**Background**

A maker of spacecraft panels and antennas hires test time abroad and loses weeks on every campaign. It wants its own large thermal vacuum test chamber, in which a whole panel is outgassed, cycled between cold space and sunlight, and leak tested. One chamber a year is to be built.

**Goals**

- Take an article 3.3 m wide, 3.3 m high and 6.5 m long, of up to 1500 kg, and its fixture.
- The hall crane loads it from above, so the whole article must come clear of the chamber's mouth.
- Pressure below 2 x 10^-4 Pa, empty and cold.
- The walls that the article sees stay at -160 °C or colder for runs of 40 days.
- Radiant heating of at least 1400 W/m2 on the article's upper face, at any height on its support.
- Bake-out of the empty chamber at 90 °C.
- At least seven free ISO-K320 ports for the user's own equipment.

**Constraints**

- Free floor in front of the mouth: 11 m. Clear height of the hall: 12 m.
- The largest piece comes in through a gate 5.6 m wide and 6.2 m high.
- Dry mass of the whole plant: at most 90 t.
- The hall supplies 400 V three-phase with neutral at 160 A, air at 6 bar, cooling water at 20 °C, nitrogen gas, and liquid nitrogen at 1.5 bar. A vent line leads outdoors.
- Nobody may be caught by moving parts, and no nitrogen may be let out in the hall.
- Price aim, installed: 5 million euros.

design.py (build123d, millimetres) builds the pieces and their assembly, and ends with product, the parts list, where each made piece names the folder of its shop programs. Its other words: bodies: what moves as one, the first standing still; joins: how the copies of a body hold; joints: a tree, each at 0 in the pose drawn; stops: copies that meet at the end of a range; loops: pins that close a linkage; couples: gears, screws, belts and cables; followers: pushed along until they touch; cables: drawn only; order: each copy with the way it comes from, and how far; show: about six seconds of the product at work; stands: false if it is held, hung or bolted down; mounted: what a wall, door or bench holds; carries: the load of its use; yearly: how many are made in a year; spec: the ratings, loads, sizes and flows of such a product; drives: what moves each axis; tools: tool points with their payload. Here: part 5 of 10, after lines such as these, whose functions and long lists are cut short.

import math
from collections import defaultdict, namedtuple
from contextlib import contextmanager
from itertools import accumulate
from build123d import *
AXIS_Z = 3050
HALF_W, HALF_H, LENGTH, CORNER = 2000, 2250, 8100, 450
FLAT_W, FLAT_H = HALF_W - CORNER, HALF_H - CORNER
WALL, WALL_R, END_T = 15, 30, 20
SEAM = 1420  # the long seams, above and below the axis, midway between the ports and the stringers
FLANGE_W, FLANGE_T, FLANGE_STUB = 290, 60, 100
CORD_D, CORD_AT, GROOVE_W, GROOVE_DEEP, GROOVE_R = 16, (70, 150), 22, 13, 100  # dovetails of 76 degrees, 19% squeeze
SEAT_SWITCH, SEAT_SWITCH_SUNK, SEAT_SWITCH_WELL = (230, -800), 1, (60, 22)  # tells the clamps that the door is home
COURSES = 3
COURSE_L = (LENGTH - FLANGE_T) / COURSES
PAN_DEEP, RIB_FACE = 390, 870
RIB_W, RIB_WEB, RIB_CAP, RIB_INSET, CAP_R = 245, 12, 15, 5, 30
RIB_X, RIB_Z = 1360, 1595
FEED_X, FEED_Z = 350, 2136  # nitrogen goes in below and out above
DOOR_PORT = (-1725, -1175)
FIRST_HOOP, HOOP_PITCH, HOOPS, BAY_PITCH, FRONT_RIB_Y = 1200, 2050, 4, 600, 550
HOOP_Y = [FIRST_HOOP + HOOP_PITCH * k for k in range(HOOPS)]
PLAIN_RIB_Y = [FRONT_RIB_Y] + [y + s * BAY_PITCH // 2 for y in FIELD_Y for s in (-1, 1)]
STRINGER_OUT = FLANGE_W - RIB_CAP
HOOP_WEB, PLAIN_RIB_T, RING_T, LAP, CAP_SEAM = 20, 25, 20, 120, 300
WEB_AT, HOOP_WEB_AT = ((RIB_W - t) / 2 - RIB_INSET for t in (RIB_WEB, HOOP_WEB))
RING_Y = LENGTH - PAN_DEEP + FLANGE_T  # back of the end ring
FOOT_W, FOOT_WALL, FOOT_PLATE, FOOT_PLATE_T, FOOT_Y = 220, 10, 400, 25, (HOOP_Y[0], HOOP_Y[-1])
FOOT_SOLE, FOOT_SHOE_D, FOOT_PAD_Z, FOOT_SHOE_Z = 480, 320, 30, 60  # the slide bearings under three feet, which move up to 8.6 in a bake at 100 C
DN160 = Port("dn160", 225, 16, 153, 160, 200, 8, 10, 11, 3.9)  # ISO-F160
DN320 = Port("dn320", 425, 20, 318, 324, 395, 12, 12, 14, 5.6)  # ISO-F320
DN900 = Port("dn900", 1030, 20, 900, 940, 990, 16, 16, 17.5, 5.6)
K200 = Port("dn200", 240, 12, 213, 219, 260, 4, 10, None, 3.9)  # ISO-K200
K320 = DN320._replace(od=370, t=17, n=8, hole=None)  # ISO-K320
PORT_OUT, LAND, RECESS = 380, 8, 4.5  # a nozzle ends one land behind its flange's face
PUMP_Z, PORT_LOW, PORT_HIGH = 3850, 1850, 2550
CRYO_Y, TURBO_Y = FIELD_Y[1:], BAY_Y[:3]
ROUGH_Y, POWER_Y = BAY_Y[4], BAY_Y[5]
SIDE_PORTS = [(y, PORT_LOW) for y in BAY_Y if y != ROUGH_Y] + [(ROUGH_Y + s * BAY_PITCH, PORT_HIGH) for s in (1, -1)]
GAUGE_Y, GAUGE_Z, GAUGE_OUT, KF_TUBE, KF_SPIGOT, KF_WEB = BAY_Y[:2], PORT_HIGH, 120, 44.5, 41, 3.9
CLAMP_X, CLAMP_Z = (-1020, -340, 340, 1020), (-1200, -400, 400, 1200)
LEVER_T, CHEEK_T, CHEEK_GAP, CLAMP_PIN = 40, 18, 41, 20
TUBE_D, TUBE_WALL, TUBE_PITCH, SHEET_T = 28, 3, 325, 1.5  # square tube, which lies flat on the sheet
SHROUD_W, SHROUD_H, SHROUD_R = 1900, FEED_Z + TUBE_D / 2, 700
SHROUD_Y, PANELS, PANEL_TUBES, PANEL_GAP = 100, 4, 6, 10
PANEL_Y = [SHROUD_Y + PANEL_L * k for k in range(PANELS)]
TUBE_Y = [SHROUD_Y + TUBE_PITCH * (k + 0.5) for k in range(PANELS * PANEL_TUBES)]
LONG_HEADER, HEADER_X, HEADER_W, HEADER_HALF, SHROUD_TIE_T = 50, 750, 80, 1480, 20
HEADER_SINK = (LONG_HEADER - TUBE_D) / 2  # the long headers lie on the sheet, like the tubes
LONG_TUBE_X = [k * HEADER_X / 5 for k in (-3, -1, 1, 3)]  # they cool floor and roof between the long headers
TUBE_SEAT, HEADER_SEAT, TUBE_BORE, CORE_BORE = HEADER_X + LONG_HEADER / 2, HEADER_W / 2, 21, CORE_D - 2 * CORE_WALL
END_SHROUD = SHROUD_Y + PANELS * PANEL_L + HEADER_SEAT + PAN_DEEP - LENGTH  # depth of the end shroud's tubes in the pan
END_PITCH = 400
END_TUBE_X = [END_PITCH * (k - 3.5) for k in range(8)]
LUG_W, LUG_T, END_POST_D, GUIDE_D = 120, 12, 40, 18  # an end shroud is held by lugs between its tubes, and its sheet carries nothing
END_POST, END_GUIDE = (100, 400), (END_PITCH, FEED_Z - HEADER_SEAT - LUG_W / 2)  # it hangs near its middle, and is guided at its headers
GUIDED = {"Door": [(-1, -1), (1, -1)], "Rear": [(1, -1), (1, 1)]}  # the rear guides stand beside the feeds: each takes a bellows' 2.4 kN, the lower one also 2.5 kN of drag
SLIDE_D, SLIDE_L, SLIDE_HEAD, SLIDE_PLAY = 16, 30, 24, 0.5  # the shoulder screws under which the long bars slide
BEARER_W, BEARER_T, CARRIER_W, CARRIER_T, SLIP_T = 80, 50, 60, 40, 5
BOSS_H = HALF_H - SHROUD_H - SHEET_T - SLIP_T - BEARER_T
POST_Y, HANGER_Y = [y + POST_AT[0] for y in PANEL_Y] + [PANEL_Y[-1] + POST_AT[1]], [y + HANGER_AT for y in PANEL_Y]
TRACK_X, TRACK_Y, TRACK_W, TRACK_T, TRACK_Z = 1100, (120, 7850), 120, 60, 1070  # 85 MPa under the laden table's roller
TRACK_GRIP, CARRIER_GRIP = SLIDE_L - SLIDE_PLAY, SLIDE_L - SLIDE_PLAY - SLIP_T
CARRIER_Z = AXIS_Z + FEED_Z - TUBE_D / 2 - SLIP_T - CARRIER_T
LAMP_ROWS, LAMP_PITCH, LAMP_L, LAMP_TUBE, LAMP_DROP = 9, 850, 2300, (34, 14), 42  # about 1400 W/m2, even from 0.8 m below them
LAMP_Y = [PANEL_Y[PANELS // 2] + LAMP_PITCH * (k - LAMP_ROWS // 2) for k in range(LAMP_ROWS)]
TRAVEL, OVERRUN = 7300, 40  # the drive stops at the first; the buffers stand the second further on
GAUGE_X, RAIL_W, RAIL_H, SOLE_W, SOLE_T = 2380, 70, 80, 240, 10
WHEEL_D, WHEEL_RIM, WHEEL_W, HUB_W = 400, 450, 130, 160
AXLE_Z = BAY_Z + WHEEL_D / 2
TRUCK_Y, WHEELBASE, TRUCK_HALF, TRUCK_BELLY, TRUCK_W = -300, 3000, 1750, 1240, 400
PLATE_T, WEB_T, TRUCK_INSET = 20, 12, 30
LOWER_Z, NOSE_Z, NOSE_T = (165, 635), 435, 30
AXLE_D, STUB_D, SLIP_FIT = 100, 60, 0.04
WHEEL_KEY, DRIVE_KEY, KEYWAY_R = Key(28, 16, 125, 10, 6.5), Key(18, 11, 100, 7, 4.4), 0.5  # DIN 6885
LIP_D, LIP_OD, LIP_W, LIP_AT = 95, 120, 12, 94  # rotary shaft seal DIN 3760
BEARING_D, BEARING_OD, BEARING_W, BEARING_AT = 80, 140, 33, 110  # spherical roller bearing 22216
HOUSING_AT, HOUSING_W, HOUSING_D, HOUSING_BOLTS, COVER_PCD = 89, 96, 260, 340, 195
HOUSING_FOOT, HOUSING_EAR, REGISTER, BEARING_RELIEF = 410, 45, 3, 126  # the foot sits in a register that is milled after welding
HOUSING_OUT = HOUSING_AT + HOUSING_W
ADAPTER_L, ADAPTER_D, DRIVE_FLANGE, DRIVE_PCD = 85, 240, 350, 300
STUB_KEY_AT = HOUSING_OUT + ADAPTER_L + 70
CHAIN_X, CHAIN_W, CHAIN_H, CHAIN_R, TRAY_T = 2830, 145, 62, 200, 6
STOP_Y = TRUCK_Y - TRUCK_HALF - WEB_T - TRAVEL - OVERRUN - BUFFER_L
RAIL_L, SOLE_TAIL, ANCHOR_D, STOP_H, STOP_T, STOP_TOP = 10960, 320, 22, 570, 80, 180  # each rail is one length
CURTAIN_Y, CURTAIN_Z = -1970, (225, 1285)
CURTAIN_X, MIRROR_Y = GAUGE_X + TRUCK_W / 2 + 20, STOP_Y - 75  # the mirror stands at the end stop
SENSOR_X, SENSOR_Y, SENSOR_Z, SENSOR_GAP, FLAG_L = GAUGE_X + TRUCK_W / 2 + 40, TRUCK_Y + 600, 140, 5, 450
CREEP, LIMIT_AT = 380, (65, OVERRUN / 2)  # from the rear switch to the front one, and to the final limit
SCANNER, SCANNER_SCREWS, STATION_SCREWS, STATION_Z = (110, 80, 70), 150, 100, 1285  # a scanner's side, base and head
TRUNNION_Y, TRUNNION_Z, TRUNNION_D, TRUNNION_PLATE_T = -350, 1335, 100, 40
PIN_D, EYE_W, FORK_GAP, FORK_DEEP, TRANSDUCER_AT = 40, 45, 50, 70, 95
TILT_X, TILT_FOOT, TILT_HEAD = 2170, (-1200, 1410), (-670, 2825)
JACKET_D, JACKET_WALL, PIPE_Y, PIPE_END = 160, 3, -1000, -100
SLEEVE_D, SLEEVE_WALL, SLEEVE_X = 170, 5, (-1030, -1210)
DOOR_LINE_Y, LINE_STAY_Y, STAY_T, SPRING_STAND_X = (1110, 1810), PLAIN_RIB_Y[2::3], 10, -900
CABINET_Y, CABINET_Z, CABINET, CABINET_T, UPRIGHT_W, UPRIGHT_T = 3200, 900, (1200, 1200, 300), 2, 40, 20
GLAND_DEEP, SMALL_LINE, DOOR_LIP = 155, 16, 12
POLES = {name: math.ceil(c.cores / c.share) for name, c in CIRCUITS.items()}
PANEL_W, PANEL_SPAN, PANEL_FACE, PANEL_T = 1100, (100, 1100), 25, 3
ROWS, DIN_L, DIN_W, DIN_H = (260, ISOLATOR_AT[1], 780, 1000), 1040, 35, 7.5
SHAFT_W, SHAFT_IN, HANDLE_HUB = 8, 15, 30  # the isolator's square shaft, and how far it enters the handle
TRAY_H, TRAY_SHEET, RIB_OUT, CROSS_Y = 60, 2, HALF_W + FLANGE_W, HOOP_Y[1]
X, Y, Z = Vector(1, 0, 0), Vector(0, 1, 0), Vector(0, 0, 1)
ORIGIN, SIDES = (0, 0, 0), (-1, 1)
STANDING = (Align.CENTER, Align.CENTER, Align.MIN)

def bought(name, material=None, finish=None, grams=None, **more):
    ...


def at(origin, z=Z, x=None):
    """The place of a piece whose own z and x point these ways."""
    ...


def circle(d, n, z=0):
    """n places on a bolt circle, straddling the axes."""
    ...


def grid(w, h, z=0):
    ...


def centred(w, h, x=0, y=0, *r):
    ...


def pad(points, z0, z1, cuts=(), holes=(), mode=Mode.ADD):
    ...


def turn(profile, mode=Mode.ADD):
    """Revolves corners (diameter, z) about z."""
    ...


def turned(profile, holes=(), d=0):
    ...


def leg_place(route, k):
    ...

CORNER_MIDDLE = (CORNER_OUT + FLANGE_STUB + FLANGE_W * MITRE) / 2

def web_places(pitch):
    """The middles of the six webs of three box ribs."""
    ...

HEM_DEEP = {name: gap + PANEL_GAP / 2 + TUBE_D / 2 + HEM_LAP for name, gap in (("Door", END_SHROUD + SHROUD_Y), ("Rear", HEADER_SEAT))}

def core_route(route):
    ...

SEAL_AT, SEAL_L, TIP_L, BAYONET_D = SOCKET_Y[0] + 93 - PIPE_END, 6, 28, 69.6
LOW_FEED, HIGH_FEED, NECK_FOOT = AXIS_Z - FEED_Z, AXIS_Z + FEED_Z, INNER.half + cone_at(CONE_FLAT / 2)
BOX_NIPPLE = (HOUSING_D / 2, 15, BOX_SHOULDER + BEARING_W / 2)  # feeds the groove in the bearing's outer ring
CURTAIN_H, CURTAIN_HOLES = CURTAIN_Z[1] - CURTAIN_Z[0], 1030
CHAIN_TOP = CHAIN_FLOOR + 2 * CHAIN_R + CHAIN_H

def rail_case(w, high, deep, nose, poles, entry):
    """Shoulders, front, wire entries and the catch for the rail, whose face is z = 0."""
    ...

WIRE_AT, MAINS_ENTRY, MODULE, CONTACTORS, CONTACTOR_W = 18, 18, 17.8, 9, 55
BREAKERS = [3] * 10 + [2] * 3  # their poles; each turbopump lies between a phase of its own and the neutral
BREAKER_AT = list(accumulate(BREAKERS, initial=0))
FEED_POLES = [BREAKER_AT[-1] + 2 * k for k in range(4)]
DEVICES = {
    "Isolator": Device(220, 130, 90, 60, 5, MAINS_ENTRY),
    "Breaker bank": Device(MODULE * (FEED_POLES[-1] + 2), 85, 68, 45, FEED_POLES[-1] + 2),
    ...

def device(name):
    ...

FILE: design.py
@bought("fused switch-disconnector for rail, 3-pole and neutral, 160 A 400 V, shrouded box terminals and earth terminal for 95 mm2, with door shaft", "PA6", "dark grey plastic", 2400)
def make_isolator():
    """The mains land on its own terminals, so nothing else in the cabinet stays live when it is off."""
    with BuildPart() as switch:
        rail_case(*DEVICES["Isolator"])
        pad(centred(SHAFT_W, SHAFT_W), 0, CABINET[2] + DOOR_LIP + CABINET_T - HANDLE_HUB + SHAFT_IN - PANEL_FACE - DIN_H)
    return switch.part


@bought("ten 3-pole 400 V breakers, 2 to 63 A, and three 1-pole and neutral 230 V, 10 A, on a 160 A comb busbar with feed terminals for 70 mm2", "PA6", "light grey plastic", 4700)
def make_breaker_bank():
    size = DEVICES["Breaker bank"]
    with BuildPart() as bank:
        rail_case(*size)
        for first, poles in zip(BREAKER_AT, BREAKERS):
            pad(centred(MODULE * poles - 5, 8, MODULE * (first + poles / 2) - size.w / 2), size.deep, size.deep + 9)  # toggles
        with Locations(*[(MODULE * (pole + 0.5) - size.w / 2, size.high / 2, WIRE_AT) for pole in FEED_POLES]):
            Box(MAINS_ENTRY, 16, MAINS_ENTRY, mode=Mode.SUBTRACT)
    return bank.part


@bought("nine motor contactors for rail, side by side, 3-pole 400 V, four of 40 A and five of 9 A, coils 24 V", "PA6", "light grey plastic", 4100)
def make_contactor_bank():
    size = DEVICES["Contactor bank"]
    with BuildPart() as bank:
        rail_case(*size)
        with Locations((0, 0, 2 * WIRE_AT)):
            with GridLocations(CONTACTOR_W, 1, CONTACTORS - 1, 1):
                Box(2, size.high, size.deep, align=STANDING, mode=Mode.SUBTRACT)
    return bank.part


@bought("9-channel phase controller for rail, 400 V, 4 kW a channel, fused, with cut-out relay", "aluminium", "aluminium", 9000)
def make_lamp_controller():
    return device("Lamp controller")


@bought("inverter for rail, 400 V 0.75 kW, safe torque off, brake output", "ABS", "dark grey plastic", 1300)
def make_inverter():
    return device("Inverter")


@bought("power supply for rail, 400 V to 24 V 20 A", "aluminium", "aluminium", 1040)
def make_power_supply():
    return device("Power supply")


@bought("configurable safety relay for rail, sixteen two-channel inputs, safe position input, outputs that select the scanners' fields, 24 V", "PA6", "yellow plastic", 650)
def make_safety_relay():
    return device("Safety relay")


@bought("controller for rail with digital, analogue and thermocouple modules, 24 V 30 W", "ABS", "dark grey plastic", 1400)
def make_controller():
    return device("Controller")


@bought(f"strip of rail terminals, {10 * sum(POLES.values())} long, single, double and triple deck, with earth terminals and end stops, 690 V", "PA6", "grey plastic", 1450)
def make_terminal_strip():
    """Feed-through terminals: the two conductors of a pole meet in its middle"""
    size = DEVICES["Terminal strip"]
    with BuildPart() as terminals:
        rail_case(*size)
        with Locations((0, 0, WIRE_AT)):
            with GridLocations(size.w / size.poles, 1, size.poles, 1):
                Box(8, size.high, 8, mode=Mode.SUBTRACT)
    return terminals.part


@bought("valve island for rail, two pressure zones, one 5/3 closed-centre and twelve 5/2 solenoid valves, 24 V 1 W each, 6 bar", "aluminium", "aluminium", 2400)
def make_air_valve_island():
    return device("Air valve island")


@bought("two-channel safety dump valve for rail, 3/2, monitored, with soft start, silencer and an unswitched outlet, 24 V 4 W, 6 bar", "aluminium", "aluminium", 1100)
def make_air_dump_valve():
    return device("Air dump valve")


@bought("emergency stop button 22 mm with clamp collar, 2 NC", "PA6", "red plastic", 90)
def make_stop_button():
    return turned([(0, -50), (22, -50), (22, 0), (30, 0), (30, 18), (40, 20), (40, 32, 6), (0, 32)])


@bought("door-coupled isolator handle 22 mm with clamp collar and door interlock", "PA6", "red plastic", 150)
def make_isolator_handle():
    with BuildPart() as handle:
        turn([(0, 4 - HANDLE_HUB), (SHAFT_W, 4 - HANDLE_HUB), (18, -HANDLE_HUB), (22, -HANDLE_HUB), (22, 0), (66, 0), (66, 14), (0, 14)])  # a funnel finds the shaft
        pad(centred(SHAFT_W + 0.8, SHAFT_W + 0.8), -HANDLE_HUB, SHAFT_IN + 5 - HANDLE_HUB, mode=Mode.SUBTRACT)
        pad(centred(16, 80, 0, 0, 6), 14, 40)
    return handle.part


# ======== Putting it together: each put() is one step of the order of assembly

PLACES, BODIES = defaultdict(list), defaultdict(list, frame=[])
JOINS, ORDER, JOINTS, LOOPS, COUPLES, DRIVES, MOUNTED = [], [], [], [], [], [], []
BENCH = [(ORDER, "frame")]


def put(piece, places, way=Z, travel=400, body=None, unit=False, swing=None, onward=(), **joins):
    """Places copies of a piece. Their way out is "way", then "onward", in their own axes; unit: in one with the step before."""
    steps, owner = BENCH[-1]
    several = isinstance(places, list)
    places = places if several else [places]
    copies = [f"{piece}-{len(PLACES[piece]) + k + 1}" for k in range(len(places))]
    PLACES[piece] += places
    BODIES[body or owner] += copies
    if unit:
        steps[-1]["put"] += copies
    else:
        moves = [[round(v, 6) for v in (places[0] * Pos(move)).position - places[0].position] for move in (way, way * travel, *onward)]
        way_in = {"path": moves[1:]} if onward else {"from": moves[0], "travel": travel}
        steps.append({"put": list(copies), **way_in, **({"turn": swing} if swing else {})})
    for kind, others in joins.items():
        JOINS.extend([copy, other, kind] for copy in copies for other in ([others] if isinstance(others, str) else others))
    return copies if several else copies[0]


@contextmanager
def group(name, way, travel, body=None, onward=(), swing=None):
    """What is put inside is built aside, and then goes in as one."""
    steps = []
    BENCH.append((steps, body or BENCH[-1][1]))
    yield
    BENCH.pop()
    way_in = {"path": [way * travel, *onward]} if onward else {"from": way, "travel": travel}
    BENCH[-1][0].extend([{"group": name, "steps": steps}, {"put": [f"@{name}"], **way_in, **({"turn": swing} if swing else {})}])


def joint(name, kind, on, place, axis, limits=None, **more):
    JOINTS.append({"name": name, "type": kind, "on": on, "moves": more.pop("moves", name), "at": place, "axis": axis, **({"range": limits} if limits else {}), **more})


def across(x, y, z, s=1):
    """Upright and square to the chamber's axis; its z points to the front (s = -1: turned about)."""
    return at((x, y, z), -Y * s, X * s)


def along(x, y, z, s=1):
    """Upright and in line with the chamber's axis; its z points to the right (s = -1: turned about)."""
    return at((x, y, z), X * s, Y * s)


def section(y, s=1):
    return across(0, y, AXIS_Z, s)


DOOR, REAR = section(0), section(LENGTH - PAN_DEEP, -1)
HALVES = {1: Rot(0, 0, 0), -1: Rot(0, 0, 180)}


def sign(value):
    return 1 if value > 0 else -1


def weld_flange(name, frame, lower_corner=None):
    """Eight segments; gives the side bars, the head bars and the corners."""
    posts = {s: put(f"{name} side", frame * half * Pos(HALF_W, 0)) for s, half in HALVES.items()}
    corners = {}
    for k, (s, t) in enumerate([(1, 1), (-1, 1), (-1, -1), (1, -1)]):
        place = frame * Pos(s * (FLAT_W - FLANGE_STUB), t * (FLAT_H - FLANGE_STUB)) * Rot(0, 0, 90 * k)
        corners[s, t] = put(lower_corner if lower_corner and t < 0 else f"{name} corner", place, weld=posts[s])
    heads = {t: put(f"{name} head", frame * half * Rot(0, 0, 90) * Pos(HALF_H, 0), weld=[corners[s, t] for s in SIDES]) for t, half in HALVES.items()}
    return posts, heads, corners


def weld_all_round(posts, heads, corners, sides, arches):
    """One unbroken vacuum seam joins the wall to every segment of the flange on which it stands."""
    JOINS.extend([sides[s], posts[s], "weld"] for s in SIDES)
    JOINS.extend([arches[t], segment, "weld"] for t in SIDES for segment in (posts[-1], corners[-1, t], heads[t], corners[1, t], posts[1]))


def door_segment(x, z):
    """The segment of the door's flange that lies under a point."""
    if abs(z) < FLAT_H - FLANGE_STUB:
        return DOOR_SIDES[sign(x)]
    return DOOR_HEADS[sign(z)] if abs(x) < FLAT_W - FLANGE_STUB else DOOR_CORNERS[sign(x), sign(z)]


def weld_end_wall(frame, sides, arches, ring):
    """Two plates and the grid of box ribs, welded at every crossing, to the rim and to the ring; gives the plates, the level webs, the level caps and the upright ribs' end caps."""
    plates = {-1: put("End plate with port", frame * Pos(0, 0, PAN_DEEP), weld=[sides[-1], *arches.values()])}
    plates[1] = put("End plate with feeds", frame * Pos(0, 0, PAN_DEEP), weld=[sides[1], plates[-1], *arches.values()])
    upright, level = [], []
    for x in web_places(RIB_X):
        feet = [copy for t in SIDES for copy in (arches[t], ring(x, t * HALF_H))]
        upright.append(put("Upright rib web", frame * along(x - RIB_WEB / 2, 0, 0), Y, 900, weld=[plates[sign(x)], *feet]))
    for z in web_places(RIB_Z):
        feet = [copy for s in SIDES for copy in (sides[s] if abs(z) < SEAM else arches[sign(z)], ring(s * HALF_W, z))]
        level.append(put("Level rib web", frame * across(0, z + RIB_WEB / 2, 0), Y, 900, weld=[*plates.values(), *upright, *dict.fromkeys(feet)]))
    if frame is DOOR:
        for s in SIDES:
            put("Tilt diaphragm", frame * along(s * TILT_X - FORK_GAP / 2, 0, 0), Y, 900, weld=[*level[2:4], DOOR_SIDES[s]])
    ends, caps = {}, [put("Level rib cap", frame * across(0, (k - 1) * RIB_Z + RIB_W / 2, 0), Y, 900, weld=level[2 * k : 2 * k + 2]) for k in range(3)]
    for k in range(3):
        x, webs = (k - 1) * RIB_X, upright[2 * k : 2 * k + 2]
        for t, half in HALVES.items():
            put("Upright rib cap", frame * Pos(x, t * RIB_Z / 2, RIB_FACE - RIB_CAP), weld=[*webs, caps[1], caps[1 + t]])
            ends[k - 1, t] = put("Upright rib end cap", frame * half * along(t * x - RIB_W / 2, 0, 0), Y, 900, weld=[*webs, caps[1 + t], ring(x, t * HALF_H)])
        JOINS.extend([caps[k], foot, "weld"] for foot in dict.fromkeys(ring(s * HALF_W, (k - 1) * RIB_Z + s) for s in SIDES))
    return plates, level, caps, ends


def weld_port(port, face, wall):
    neck = put(f"Nozzle {port.size}", face * Pos(0, 0, -PORT_OUT), travel=500, weld=wall)
    return put(f"{'Flange' if port.hole else 'Claw flange'} {port.size}", face, weld=neck)


def seal(port, face):
    """Lays the centring ring on a face; gives the face of what goes on it."""
    put(f"Centring ring {port.size}", face, travel=200)
    return face * Pos(0, 0, port.web)


def claw_up(port, face, *flanges):
    for x, y, z in circle(port.od, port.n, port.web / 2):
        put(f"Claw {port.size}", face * at((x, y, z), Z, Vector(x, y)), X, 20, onward=[Z * 200], clamp=flanges)


def bolt_ring(name, face, places, way, rim):
    """Each bolt is brought in from beside the flange's rim."""
    for x, y, z in places:
        put(name, face * at((x, y, z), way, X * x), travel=int(name.rpartition("x")[2]) + 5, onward=[X * round(rim / 2 + 90 - abs(x))])


def bolt_up(port, face, s):
    """Bolts through the flange that lies before (s = 1) or behind (s = -1) a face."""
    name = {10: "Bolt m10x30", 12: "Bolt m12x40", 16: "Bolt m16x45"}[port.screw]
    bolt_ring(name, face, circle(port.pcd, port.n, s * port.t), Z * s, port.od)


def side_face(y, z, s=-1):
    return along(s * (HALF_W + PORT_OUT), y, z, s)


def port_face(frame):
    return frame * Pos(*DOOR_PORT, PAN_DEEP + PORT_OUT)


def end_mounts(name):
    """Where an end shroud's two posts and two guides stand."""
    return [(s * END_POST[0], END_POST[1]) for s in SIDES], [(s * END_GUIDE[0], t * END_GUIDE[1]) for s, t in GUIDED[name]]


def weld_end_posts(name, frame, plates):
    for post, places in zip(("End shroud post", "End shroud guide"), end_mounts(name)):
        for x, z in places:
            put(post, frame * at((x, z, PAN_DEEP), -Z), weld=plates[sign(x)])


def weld_end_frame(name, frame):
    """Headers, tubes and lugs; gives the bottom and top header, and the tubes of each half."""
    plane, halves = frame * Pos(0, 0, END_SHROUD), {}
    bottom = put(f"{name} bottom header", plane * at((-HEADER_HALF, -FEED_Z, 0), X, Z))
    tubes = put("End shroud tube", [plane * at((x, HEADER_SEAT - FEED_Z, 0), Y) for x in END_TUBE_X], weld=bottom)
    headers = {-1: bottom, 1: put(f"{name} top header", plane * at((HEADER_HALF, FEED_Z, 0), -X, Z), Y, weld=tubes)}
    for s, half in HALVES.items():
        caps = [put("End header cap", plane * at((s * HEADER_HALF, t * FEED_Z, 0), X * s), weld=headers[t]) for t in SIDES]
        halves[s] = [put("End shroud loop", plane * half * Pos(HEADER_HALF + 5, -FEED_Z), X, weld=caps)] + [c for c, x in zip(tubes, END_TUBE_X) if x * s > 0]
    for x, z in [(0, END_POST[1]), *end_mounts(name)[1]]:
        beside = [c for c, tube_x in zip(tubes, END_TUBE_X) if abs(tube_x - x) < END_PITCH]
        put("End shroud lug", plane * Pos(x, z, TUBE_D / 2 - LUG_T), weld=beside + ([headers[sign(z)]] if x else []))
    return headers, halves


def clad_end_frame(name, frame, headers, halves):
    """Sheets and skirts are silver brazed to the frame by torch, and TIG welded to each other."""
    plane = frame * Pos(0, 0, END_SHROUD)
    for s, half in HALVES.items():
        sheet = put(f"{name} shroud sheet", plane * at((0, 0, (TUBE_D + SHEET_T - s * SHEET_T) / 2), Z * s, X * s), Z * s, solder=halves[s])
        put(f"{name} shroud skirt", plane * half * Pos(0, 0, TUBE_D / 2 - HEM_DEEP[name]), X, 2000, solder=headers.values(), weld=sheet)


def bolt_end_shroud(name, frame):
    face = END_SHROUD + TUBE_D / 2 - LUG_T
    put("Flange bolt", [frame * at((x, z, face - play), -Z) for places, play in zip(end_mounts(name), (0, SLIDE_PLAY)) for x, z in places], travel=60)


def pin(name, place, grip, cheek, onward=()):
    copy = put(name, place * Pos(0, 0, -grip / 2), -Z, grip + 30, onward=onward, press=cheek)
    put("Circlip", place * Pos(0, 0, grip / 2 + 0.55), travel=20, onward=onward, snap=copy)


# ---- The shell: MIG and TIG seams, unbroken on the vacuum side and stitched outside
EDGES = [(("side", s), Vector(s * (HALF_W + FLANGE_W), 0, AXIS_Z + z), X * s) for s in SIDES for z in CLAMP_Z]  # where the clamps sit
EDGES += [(("roof", t), Vector(x, 0, AXIS_Z + t * (HALF_H + FLANGE_W)), Z * t) for t in SIDES for x in CLAMP_X]
FEET, FIXED_FOOT = {s: [] for s in SIDES}, Vector(-RIB_X, FOOT_Y[0])  # the foot next to the guiding rail is fast; the others slide straight away from it
for s in SIDES:
    for spot in (Vector(s * RIB_X, y) for y in FOOT_Y):
        if spot == FIXED_FOOT:
            MOUNTED.append(put("Base plate", Pos(spot)))
            FEET[s].append(put("Shell foot", Pos(spot + Z * FOOT_PLATE_T), weld=MOUNTED[-1]))
        else:
            MOUNTED.append(put("Foot bearing sole", at(spot, Z, spot - FIXED_FOOT)))
            FEET[s].append(put("Sliding foot", Pos(spot + Z * FOOT_SHOE_Z), weld=put("Foot bearing shoe", Pos(spot), unit=True)))

with group("shell", Z, 1000):
    TROUGHS = {-1: [], 1: []}
    for k in range(COURSES):
        TROUGHS[-1].append(put("Shell trough", section(FLANGE_T + (k + 1) * COURSE_L) * HALVES[-1], -Z, weld=TROUGHS[-1][-1:]))
    WALLS = {-1: put("Pump wall", along(-HALF_W - WALL, 0, AXIS_Z), Y, weld=TROUGHS[-1]), 1: put("Gauge wall", along(HALF_W, 0, AXIS_Z), Y, weld=TROUGHS[-1])}
    for k in range(COURSES):
        TROUGHS[1].append(put("Shell trough", section(FLANGE_T + (k + 1) * COURSE_L), Y, weld=TROUGHS[1][-1:] + list(WALLS.values())))

    def trough(t, y):
        return TROUGHS[t][int((y - FLANGE_T) // COURSE_L)]

    def plain_rib(t, y):
        return f"Plain rib {'over' if t > 0 else 'under'} nozzle" if any(abs(y - pump) < BAY_PITCH for pump in CRYO_Y) else "Plain rib"

    HOOP_WEBS, PLAIN_RIBS, STRINGERS, CROSSED, HOOP_CAPS, STRINGER_CAPS = {}, {}, {}, {}, {}, {}
    for t, half in HALVES.items():
        for y in HOOP_Y:
            HOOP_WEBS[t, y] = put("Hoop web", [section(y + s * HOOP_WEB_AT + HOOP_WEB / 2) * half for s in SIDES], Y, 3000, weld=[trough(t, y), *WALLS.values()])
        for y in PLAIN_RIB_Y:
            PLAIN_RIBS[t, y] = put(plain_rib(t, y), section(y + PLAIN_RIB_T / 2) * half, Y, 3000, weld=[trough(t, y), *WALLS.values()])
    JOINS += [[*pair, "weld"] for y in HOOP_Y for pair in zip(HOOP_WEBS[1, y], HOOP_WEBS[-1, y])]
    JOINS += [[PLAIN_RIBS[1, y], PLAIN_RIBS[-1, y], "weld"] for y in PLAIN_RIB_Y]
    LINES = {("roof", t, k): (Vector(k * RIB_X, FLANGE_T, AXIS_Z + t * (HALF_H + WALL)), Z * t, TROUGHS[t]) for t in SIDES for k in (-1, 0, 1)}
    LINES |= {("side", s, k): (Vector(s * (HALF_W + WALL), FLANGE_T, AXIS_Z + k * RIB_Z), X * s, TROUGHS[k] if k else WALLS[s]) for s in SIDES for k in (-1, 0, 1)}
    for line, (root, out, under) in LINES.items():
        places = [at(root, Y.cross(out), Y) * Pos(0, 0, s * WEB_AT - RIB_WEB / 2) for s in SIDES]
        STRINGERS[line] = put("Stringer web", places, Y, weld=under)
        for web, place in zip(STRINGERS[line], places):  # fillets of 12 in all four corners close both slots of each crossing, before the caps go on
            t = sign(place.position.Z - AXIS_Z)
            CROSSED[web] = [PLAIN_RIBS[-1 if line == ("side", -1, 0) and "nozzle" in plain_rib(t, y) else t, y] for y in PLAIN_RIB_Y]
            JOINS += [[web, hoop, "weld"] for y in HOOP_Y for hoop in HOOP_WEBS[t, y]] + [[web, rib, "weld"] for rib in CROSSED[web]]
    for y in HOOP_Y:
        for t, half in HALVES.items():
            HOOP_CAPS[t, y] = put("Hoop cap", section(y + RIB_W / 2) * half, Y, 3000, weld=HOOP_WEBS[t, y])
        JOINS.append([HOOP_CAPS[1, y], HOOP_CAPS[-1, y], "weld"])
    for line, (root, out, _) in LINES.items():
        hoops = [HOOP_CAPS[sign(root.Z - AXIS_Z + out.X * CAP_SEAM), y] for y in HOOP_Y]
        ribs = list(dict.fromkeys(rib for web in STRINGERS[line] for rib in CROSSED[web]))
        JOINS += [[hoop, web, "weld"] for hoop in hoops for web in STRINGERS[line]]
        STRINGER_CAPS[line] = put("Stringer cap", at(root + out * (STRINGER_OUT - WALL), out, Y), weld=STRINGERS[line] + hoops + ribs)
    END_RING = {t: put("End ring half", section(RING_Y) * half, -Z, weld=[TROUGHS[t][-1], *WALLS.values()]) for t, half in HALVES.items()}
    BOSSES = {}
    for t, places in ((-1, POST_Y), (1, HANGER_Y)):
        for y in places:
            BOSSES[t, y] = put("Wall boss", [at((s * TRACK_X, y, AXIS_Z + t * HALF_H), -Z * t) for s in SIDES], weld=trough(t, y))
    FLANGE_SIDES, FLANGE_HEADS, corners = weld_flange("Shell flange", section(FLANGE_T), "Lower flange corner")
    weld_all_round(FLANGE_SIDES, FLANGE_HEADS, corners, WALLS, {t: TROUGHS[t][0] for t in SIDES})
    for (edge, s), root, out in EDGES:
        t = 1 if root.Z > AXIS_Z else -1
        base = [FLANGE_SIDES[s], WALLS[s]] if edge == "side" else [FLANGE_HEADS[s], TROUGHS[s][0]]
        put("Clamp bracket", at(root, out.cross(Y), out) * Pos(0, 0, -LEVER_T / 2), X, weld=[*base, PLAIN_RIBS[t, FRONT_RIB_Y], HOOP_CAPS[t, FIRST_HOOP]])
    REAR_PLATES, _, _, REAR_END_CAPS = weld_end_wall(REAR, {s: WALLS[-s] for s in SIDES}, {t: TROUGHS[t][-1] for t in SIDES}, lambda x, z: END_RING[sign(z)])
    for y in CRYO_Y:
        weld_port(DN900, side_face(y, PUMP_Z), [WALLS[-1]] + [PLAIN_RIBS[t, y + s * BAY_PITCH // 2] for t in SIDES for s in SIDES])
    TURBO_FLANGES = [weld_port(DN320, side_face(y, PUMP_Z), WALLS[-1]) for y in TURBO_Y]
    SIDE_FLANGES = [weld_port(K320, side_face(y, z), WALLS[-1]) for y, z in SIDE_PORTS]
    ROUGH_FLANGE = weld_port(DN160, side_face(ROUGH_Y, PORT_LOW), WALLS[-1])
    POWER_FLANGE = weld_port(K200, side_face(POWER_Y, PORT_LOW, 1), WALLS[1])
    VENT_FLANGE = weld_port(K200, port_face(REAR), REAR_PLATES[-1])
    GAUGE_FACES = [along(HALF_W + GAUGE_OUT, y, GAUGE_Z) for y in GAUGE_Y]
    GAUGE_STUBS = put("Gauge stub", GAUGE_FACES, weld=WALLS[1])
JOINS += [[foot, STRINGER_CAPS["roof", -1, s], "weld"] for s in SIDES for foot in FEET[s]]

# ---- Shrouds: fast at the rear; as they shrink, the floor slides on two bearers and the roof on two carriers
# Body and rear shroud are built as one outside: every nitrogen joint is welded all round and helium tested on the bare frame, before the sheets go on.
# On the way in, the rear bottom header rides on the bearers, and is let down behind their ends.
weld_end_posts("Rear", REAR, REAR_PLATES)
for s, last in zip(SIDES, BOSSES[-1, POST_Y[-1]]):
    place = Pos(s * TRACK_X, 0, AXIS_Z - HALF_H + BOSS_H)
    put("Shroud bearer", place, weld=last)
    put("Bearer slip strip", place * Pos(0, 0, BEARER_T))
with group("shroud", -Y, 30, onward=[Z * (HEADER_SEAT - TUBE_D / 2), Y * -(LENGTH + 500)]):
    headers, long_tubes = {}, {}
    for t in SIDES:
        z = AXIS_Z + t * (FEED_Z - HEADER_SINK)
        front = put("Shroud cross header", at((-t * TUBE_SEAT, SHROUD_Y + LONG_HEADER / 2, z), X * t, Y))
        for s in SIDES:
            headers[s, t] = put("Shroud header" if s != t else "Mirrored shroud header", at((s * HEADER_X, SHROUD_Y, z), Y, X * s), weld=front)
            long_tubes[s, t] = put("Long shroud tube", [at((x, SHROUD_Y + LONG_HEADER, AXIS_Z + t * FEED_Z), Y) for x in LONG_TUBE_X if x * s > 0], weld=front)
        ties = [section(y + SHROUD_TIE_T / 2) * HALVES[-t] * Pos(0, -SHROUD_H) for y in PANEL_Y[1:]]
        put("Shroud tie", ties, Y, weld=[copy for s in SIDES for copy in (headers[s, t], *long_tubes[s, t])])
    with group("rear shroud frame", Y, 400):
        REAR_HEADERS, rear_tubes = weld_end_frame("Rear", REAR)
        FEED_PIPES = {t: put("Rear feed pipe", REAR * Pos(FEED_X, t * FEED_Z, END_SHROUD + HEADER_SEAT), weld=REAR_HEADERS[t]) for t in SIDES}
    JOINS += [[copy, REAR_HEADERS[t], "weld"] for s, t in headers for copy in (headers[s, t], *long_tubes[s, t])]
    tubes = {s: put("Shroud tube", [Pos(s * TUBE_SEAT, y, LOW_FEED) * HALVES[s] for y in TUBE_Y], X, weld=[headers[s, t] for t in SIDES]) for s in SIDES}
    put("Pumping screen", at((TUBE_D - SHROUD_W, SHROUD_Y, PUMP_Z), Y, Z), Y, 200, onward=[Z * -LENGTH], solder=tubes[-1])
    for s, name in ((1, "Shroud panel"), (-1, "Slotted shroud panel")):
        for k, y in enumerate(PANEL_Y):
            under = tubes[s][k * PANEL_TUBES : (k + 1) * PANEL_TUBES] + long_tubes[s, -1] + long_tubes[s, 1]
            put(name, section(y), X * s, 2000, solder=under)  # silver brazed by torch
    clad_end_frame("Rear", REAR, REAR_HEADERS, rear_tubes)
bolt_end_shroud("Rear", REAR)

TRACKS = {}
for s in SIDES:
    x = s * TRACK_X
    put("Shroud hanger", [at((x, y, AXIS_Z + HALF_H - BOSS_H), -Z) for y in HANGER_Y], travel=150)
    put("Slip strip", Pos(x, 0, CARRIER_Z + CARRIER_T), -Z)
    put("Shroud carrier", at((x, 0, CARRIER_Z + CARRIER_T), -Z, -X))
    put("Slide screw", [at((x, y, CARRIER_Z + CARRIER_T - CARRIER_GRIP), -Z) for y in HANGER_Y], travel=80)
    put("Track post", [Pos(x, y, AXIS_Z - HALF_H + BOSS_H) for y in POST_Y], travel=250)
    TRACKS[s] = put("Table track", Pos(x, 0, TRACK_Z - TRACK_T))
    put("Slide screw", [Pos(x, y, TRACK_Z - TRACK_T + SLIDE_L) for y in POST_Y], travel=90)
LAMPS = [along(0, y, CARRIER_Z) for y in LAMP_Y]
put("Lamp reflector", LAMPS, -Y)
clips = put("Lamp clip", [p * Pos(0, 0, s * TRACK_X) for p in LAMPS for s in SIDES], -Y)
lamps = put("Infrared lamp", [p * Pos(0, -LAMP_DROP) for p in LAMPS], X, 40, onward=[Y * -400])
JOINS += [[clip, lamps[k // 2], "clamp"] for k, clip in enumerate(clips)]

for name in ("Inner door seal", "Outer door seal"):
    put(name, section(GROOVE_DEEP - CORD_D / 2))
SEAT_SWITCHES = {s: section(SEAT_SWITCH_SUNK) * half * Pos(HALF_W, 0) * at((*SEAT_SWITCH, 0), -Z) for s, half in HALVES.items()}
for place in SEAT_SWITCHES.values():
    put("Travel sensor", place, travel=80, onward=[X * 300])
GAP_SCANNERS = {s: at((s * (FLAT_W - FLANGE_STUB + CORNER_MIDDLE), FLANGE_T / 2, AXIS_Z - FLAT_H + FLANGE_STUB - CORNER_MIDDLE), (s, 0, -1), Vector(s, 0, 1)) for s in SIDES}
MOUTH_STATIONS = {s: along(s * RIB_OUT, FLANGE_T / 2, STATION_Z, s) for s in SIDES}
for s in SIDES:
    put("Gap scanner", GAP_SCANNERS[s], travel=200)
    put("Stop station", MOUTH_STATIONS[s])

# ---- Rails
SOLES, RAILS = {}, {}
for s in SIDES:
    place = across(s * GAUGE_X, STOP_Y + RAIL_L, 0)
    SOLES[s] = put("Rail sole", place, X * s)
    RAILS[s] = put("Rail", place * Pos(0, SOLE_T + RAIL_H / 2), Y, 200, weld=SOLES[s])
    MOUNTED.append(SOLES[s])
put("Travel flag", across(SENSOR_X, SENSOR_Y - CREEP - (CORD_D - GROOVE_DEEP) + FLAG_L, 0), X, weld=SOLES[1])
put("End flag", across(SENSOR_X, SENSOR_Y - TRAVEL, 0), X, weld=SOLES[1])


def weld_truck(s):
    """An end carriage; gives its top plate, bottom plate, inner and outer web."""
    x, floor, half = s * GAUGE_X, LOWER_Z[0] + PLATE_T, TRUCK_W / 2 - TRUCK_INSET
    bottom = put("Truck bottom plate", Pos(x, TRUCK_Y, LOWER_Z[0]))
    webs = put("Truck web", [along(x + s * dx, TRUCK_Y, floor, s) for dx in (-half, half - WEB_T)], Y, weld=bottom)
    put("Truck diaphragm", across(x - half + WEB_T, TRUNNION_Y + WEB_T / 2, floor), Y, 500, weld=[bottom, *webs])
    top = put("Truck top plate", Pos(x, TRUCK_Y, LOWER_Z[1] - PLATE_T), weld=webs)
    for t, turned_about in HALVES.items():
        seat = put("Axle seat", Pos(x, TRUCK_Y + t * WHEELBASE / 2, NOSE_Z) * turned_about, -Z, weld=webs)
        put("Truck bulkhead", across(x, TRUCK_Y + t * TRUCK_BELLY, LOWER_Z[0], -t), weld=[seat, bottom, *webs])
        put("Nose plate", across(x, TRUCK_Y + t * TRUCK_HALF, NOSE_Z, -t), weld=[seat, top, *webs])
    put("Lower stiffener", [across(x + s * half, TRUCK_Y + k * TRUCK_BELLY / 2 + s * WEB_T / 2, floor, s) for k in SIDES], X, weld=webs[1])
    put("Nose stiffener", [across(x - s * half, TRUCK_Y - WHEELBASE / 2 + dy, NOSE_Z + NOSE_T, -s) for dy in (-90, 90)], X, weld=webs[0])
    return top, bottom, *webs


def fit_wheel(s, t):
    name, driven = f"{'left' if s < 0 else 'right'} {'front' if t < 0 else 'rear'} wheel", t < 0
    hub = along(s * GAUGE_X, TRUCK_Y + t * WHEELBASE / 2, AXLE_Z, -s)
    boxes = [hub * Rot(0, 180, 0), hub]
    with group(f"{name} set", -Z, 700):
        shaft = put("Drive axle" if driven else "Idle axle", hub, body=name)
        put("Wheel key", hub * at((AXLE_D / 2 - WHEEL_KEY.in_shaft, 0, 0), X, Z), body=name)
        wheel = put("Wheel" if s < 0 else "Floating wheel", hub, -Z, body=name, press=shaft)
        for k, side in enumerate(boxes):
            with group(f"{name} box {k + 1}", Plane(side).z_dir, 400):
                put("Axle seal", side * Pos(0, 0, LIP_AT), press=put("Axle box", side * Pos(0, 0, HOUSING_AT)))
                put("Grease nipple", side * Pos(0, 0, HOUSING_AT) * at(BOX_NIPPLE, X), travel=30)
            put("Bearing outer ring", side * Pos(0, 0, BEARING_AT))
            put("Bearing inner ring", side * Pos(0, 0, BEARING_AT), body=name, unit=True, press=shaft)
        for side in boxes[:1] if driven else boxes:
            put("Axle box cover", side * Pos(0, 0, HOUSING_OUT))
            put("Bolt m16x40", [side * Pos(p) for p in circle(COVER_PCD, 4, HOUSING_OUT + 15)], travel=50)
        if driven:
            flange = hub * Pos(0, 0, HOUSING_OUT + ADAPTER_L)
            put("Drive adapter", hub * Pos(0, 0, HOUSING_OUT))
            put("Cap screw m16x50", [hub * Pos(p) for p in circle(COVER_PCD, 4, HOUSING_OUT + 25)], travel=120)
            put("Drive key", hub * at((STUB_D / 2 - DRIVE_KEY.in_shaft, 0, STUB_KEY_AT), X, Z), body=name)
            motor = [put("Gear motor case", flange), put("Gear motor shaft", flange, body=name, unit=True)]
            bolt_ring("Bolt m16x40", flange, circle(DRIVE_PCD, 8, -20), -Z, DRIVE_FLANGE)
            GEAR_MOTORS.append(motor)
    put("Bolt m20x70", [hub * at((x, NOSE_Z - AXLE_Z - HOUSING_EAR, z), -Y) for x, z, _ in grid(HOUSING_BOLTS, 2 * HOUSING_AT + HOUSING_W)], travel=80)
    joint(name, "hinge", "carriage", hub.position, X)
    COUPLES.append({"follows": name, "drive": "travel", "between": [wheel, RAILS[s]], "friction": True, "planet": True, "ratio": math.degrees(2 / WHEEL_D)})


def weld_pipe(name, route, legs, header, wall, rib, tap_x):
    z = route[-1][2]
    stay = put("Jacket stay", at((sum(SLEEVE_X) / 2, PIPE_Y, z), X * sign(AXIS_Z - z), Y) * Pos(0, 0, -STAY_T / 2), -X, weld=rib)
    for k, leg in enumerate(legs):
        travel = math.dist(route[k], route[k + 1]) + 200
        header = put(f"{name} core {leg}", leg_place(core_route(route), k), weld=header)
        if leg == "run":
            put("Core spacer", leg_place(route, k) * Pos(0, 0, round(0.4 * travel, -2)), travel=round(travel), glue=header)  # cryogenic epoxy
        wall = put(f"{name} jacket {leg}", leg_place(route, k), travel=round(travel), weld=wall)
        if leg == "run":
            put("Jacket sleeve", at((SLEEVE_X[0], PIPE_Y, route[k][2]), -X), travel=SLEEVE_X[0] - route[k + 1][0] + 100, weld=[wall, stay])
            put("Jacket valve", at((tap_x, PIPE_Y, route[k][2] - JACKET_D / 2 + 5), -Z), travel=60, weld=wall)
    put("Coupling nose", at(route[-1], Y), weld=[header, wall])
    put("Coupling seal", at(route[-1], Y) * Pos(0, 0, SEAL_AT), travel=60)
    put("Coupling tip", at(route[-1], Y) * Pos(0, 0, SEAL_AT + SEAL_L), travel=60)


def fit_curtain(post, name, window=None):
    back = post * along(20, -25, CURTAIN_H / 2)
    bar = put(name, back)
    if window:
        put(window, back * Pos(0, 0, 16), unit=True, glue=bar)


# ---- Carriage, door and table are put together out on the rails, and run in as one
GEAR_MOTORS, TOW_ARM = [], Pos(CHAIN_X, TRUCK_Y, CHAIN_TOP + 1)
CURTAIN_POST, MIRROR_POST = Pos(CURTAIN_X, CURTAIN_Y, CURTAIN_Z[0]), at((CURTAIN_X, MIRROR_Y, CURTAIN_Z[1]), -Z)
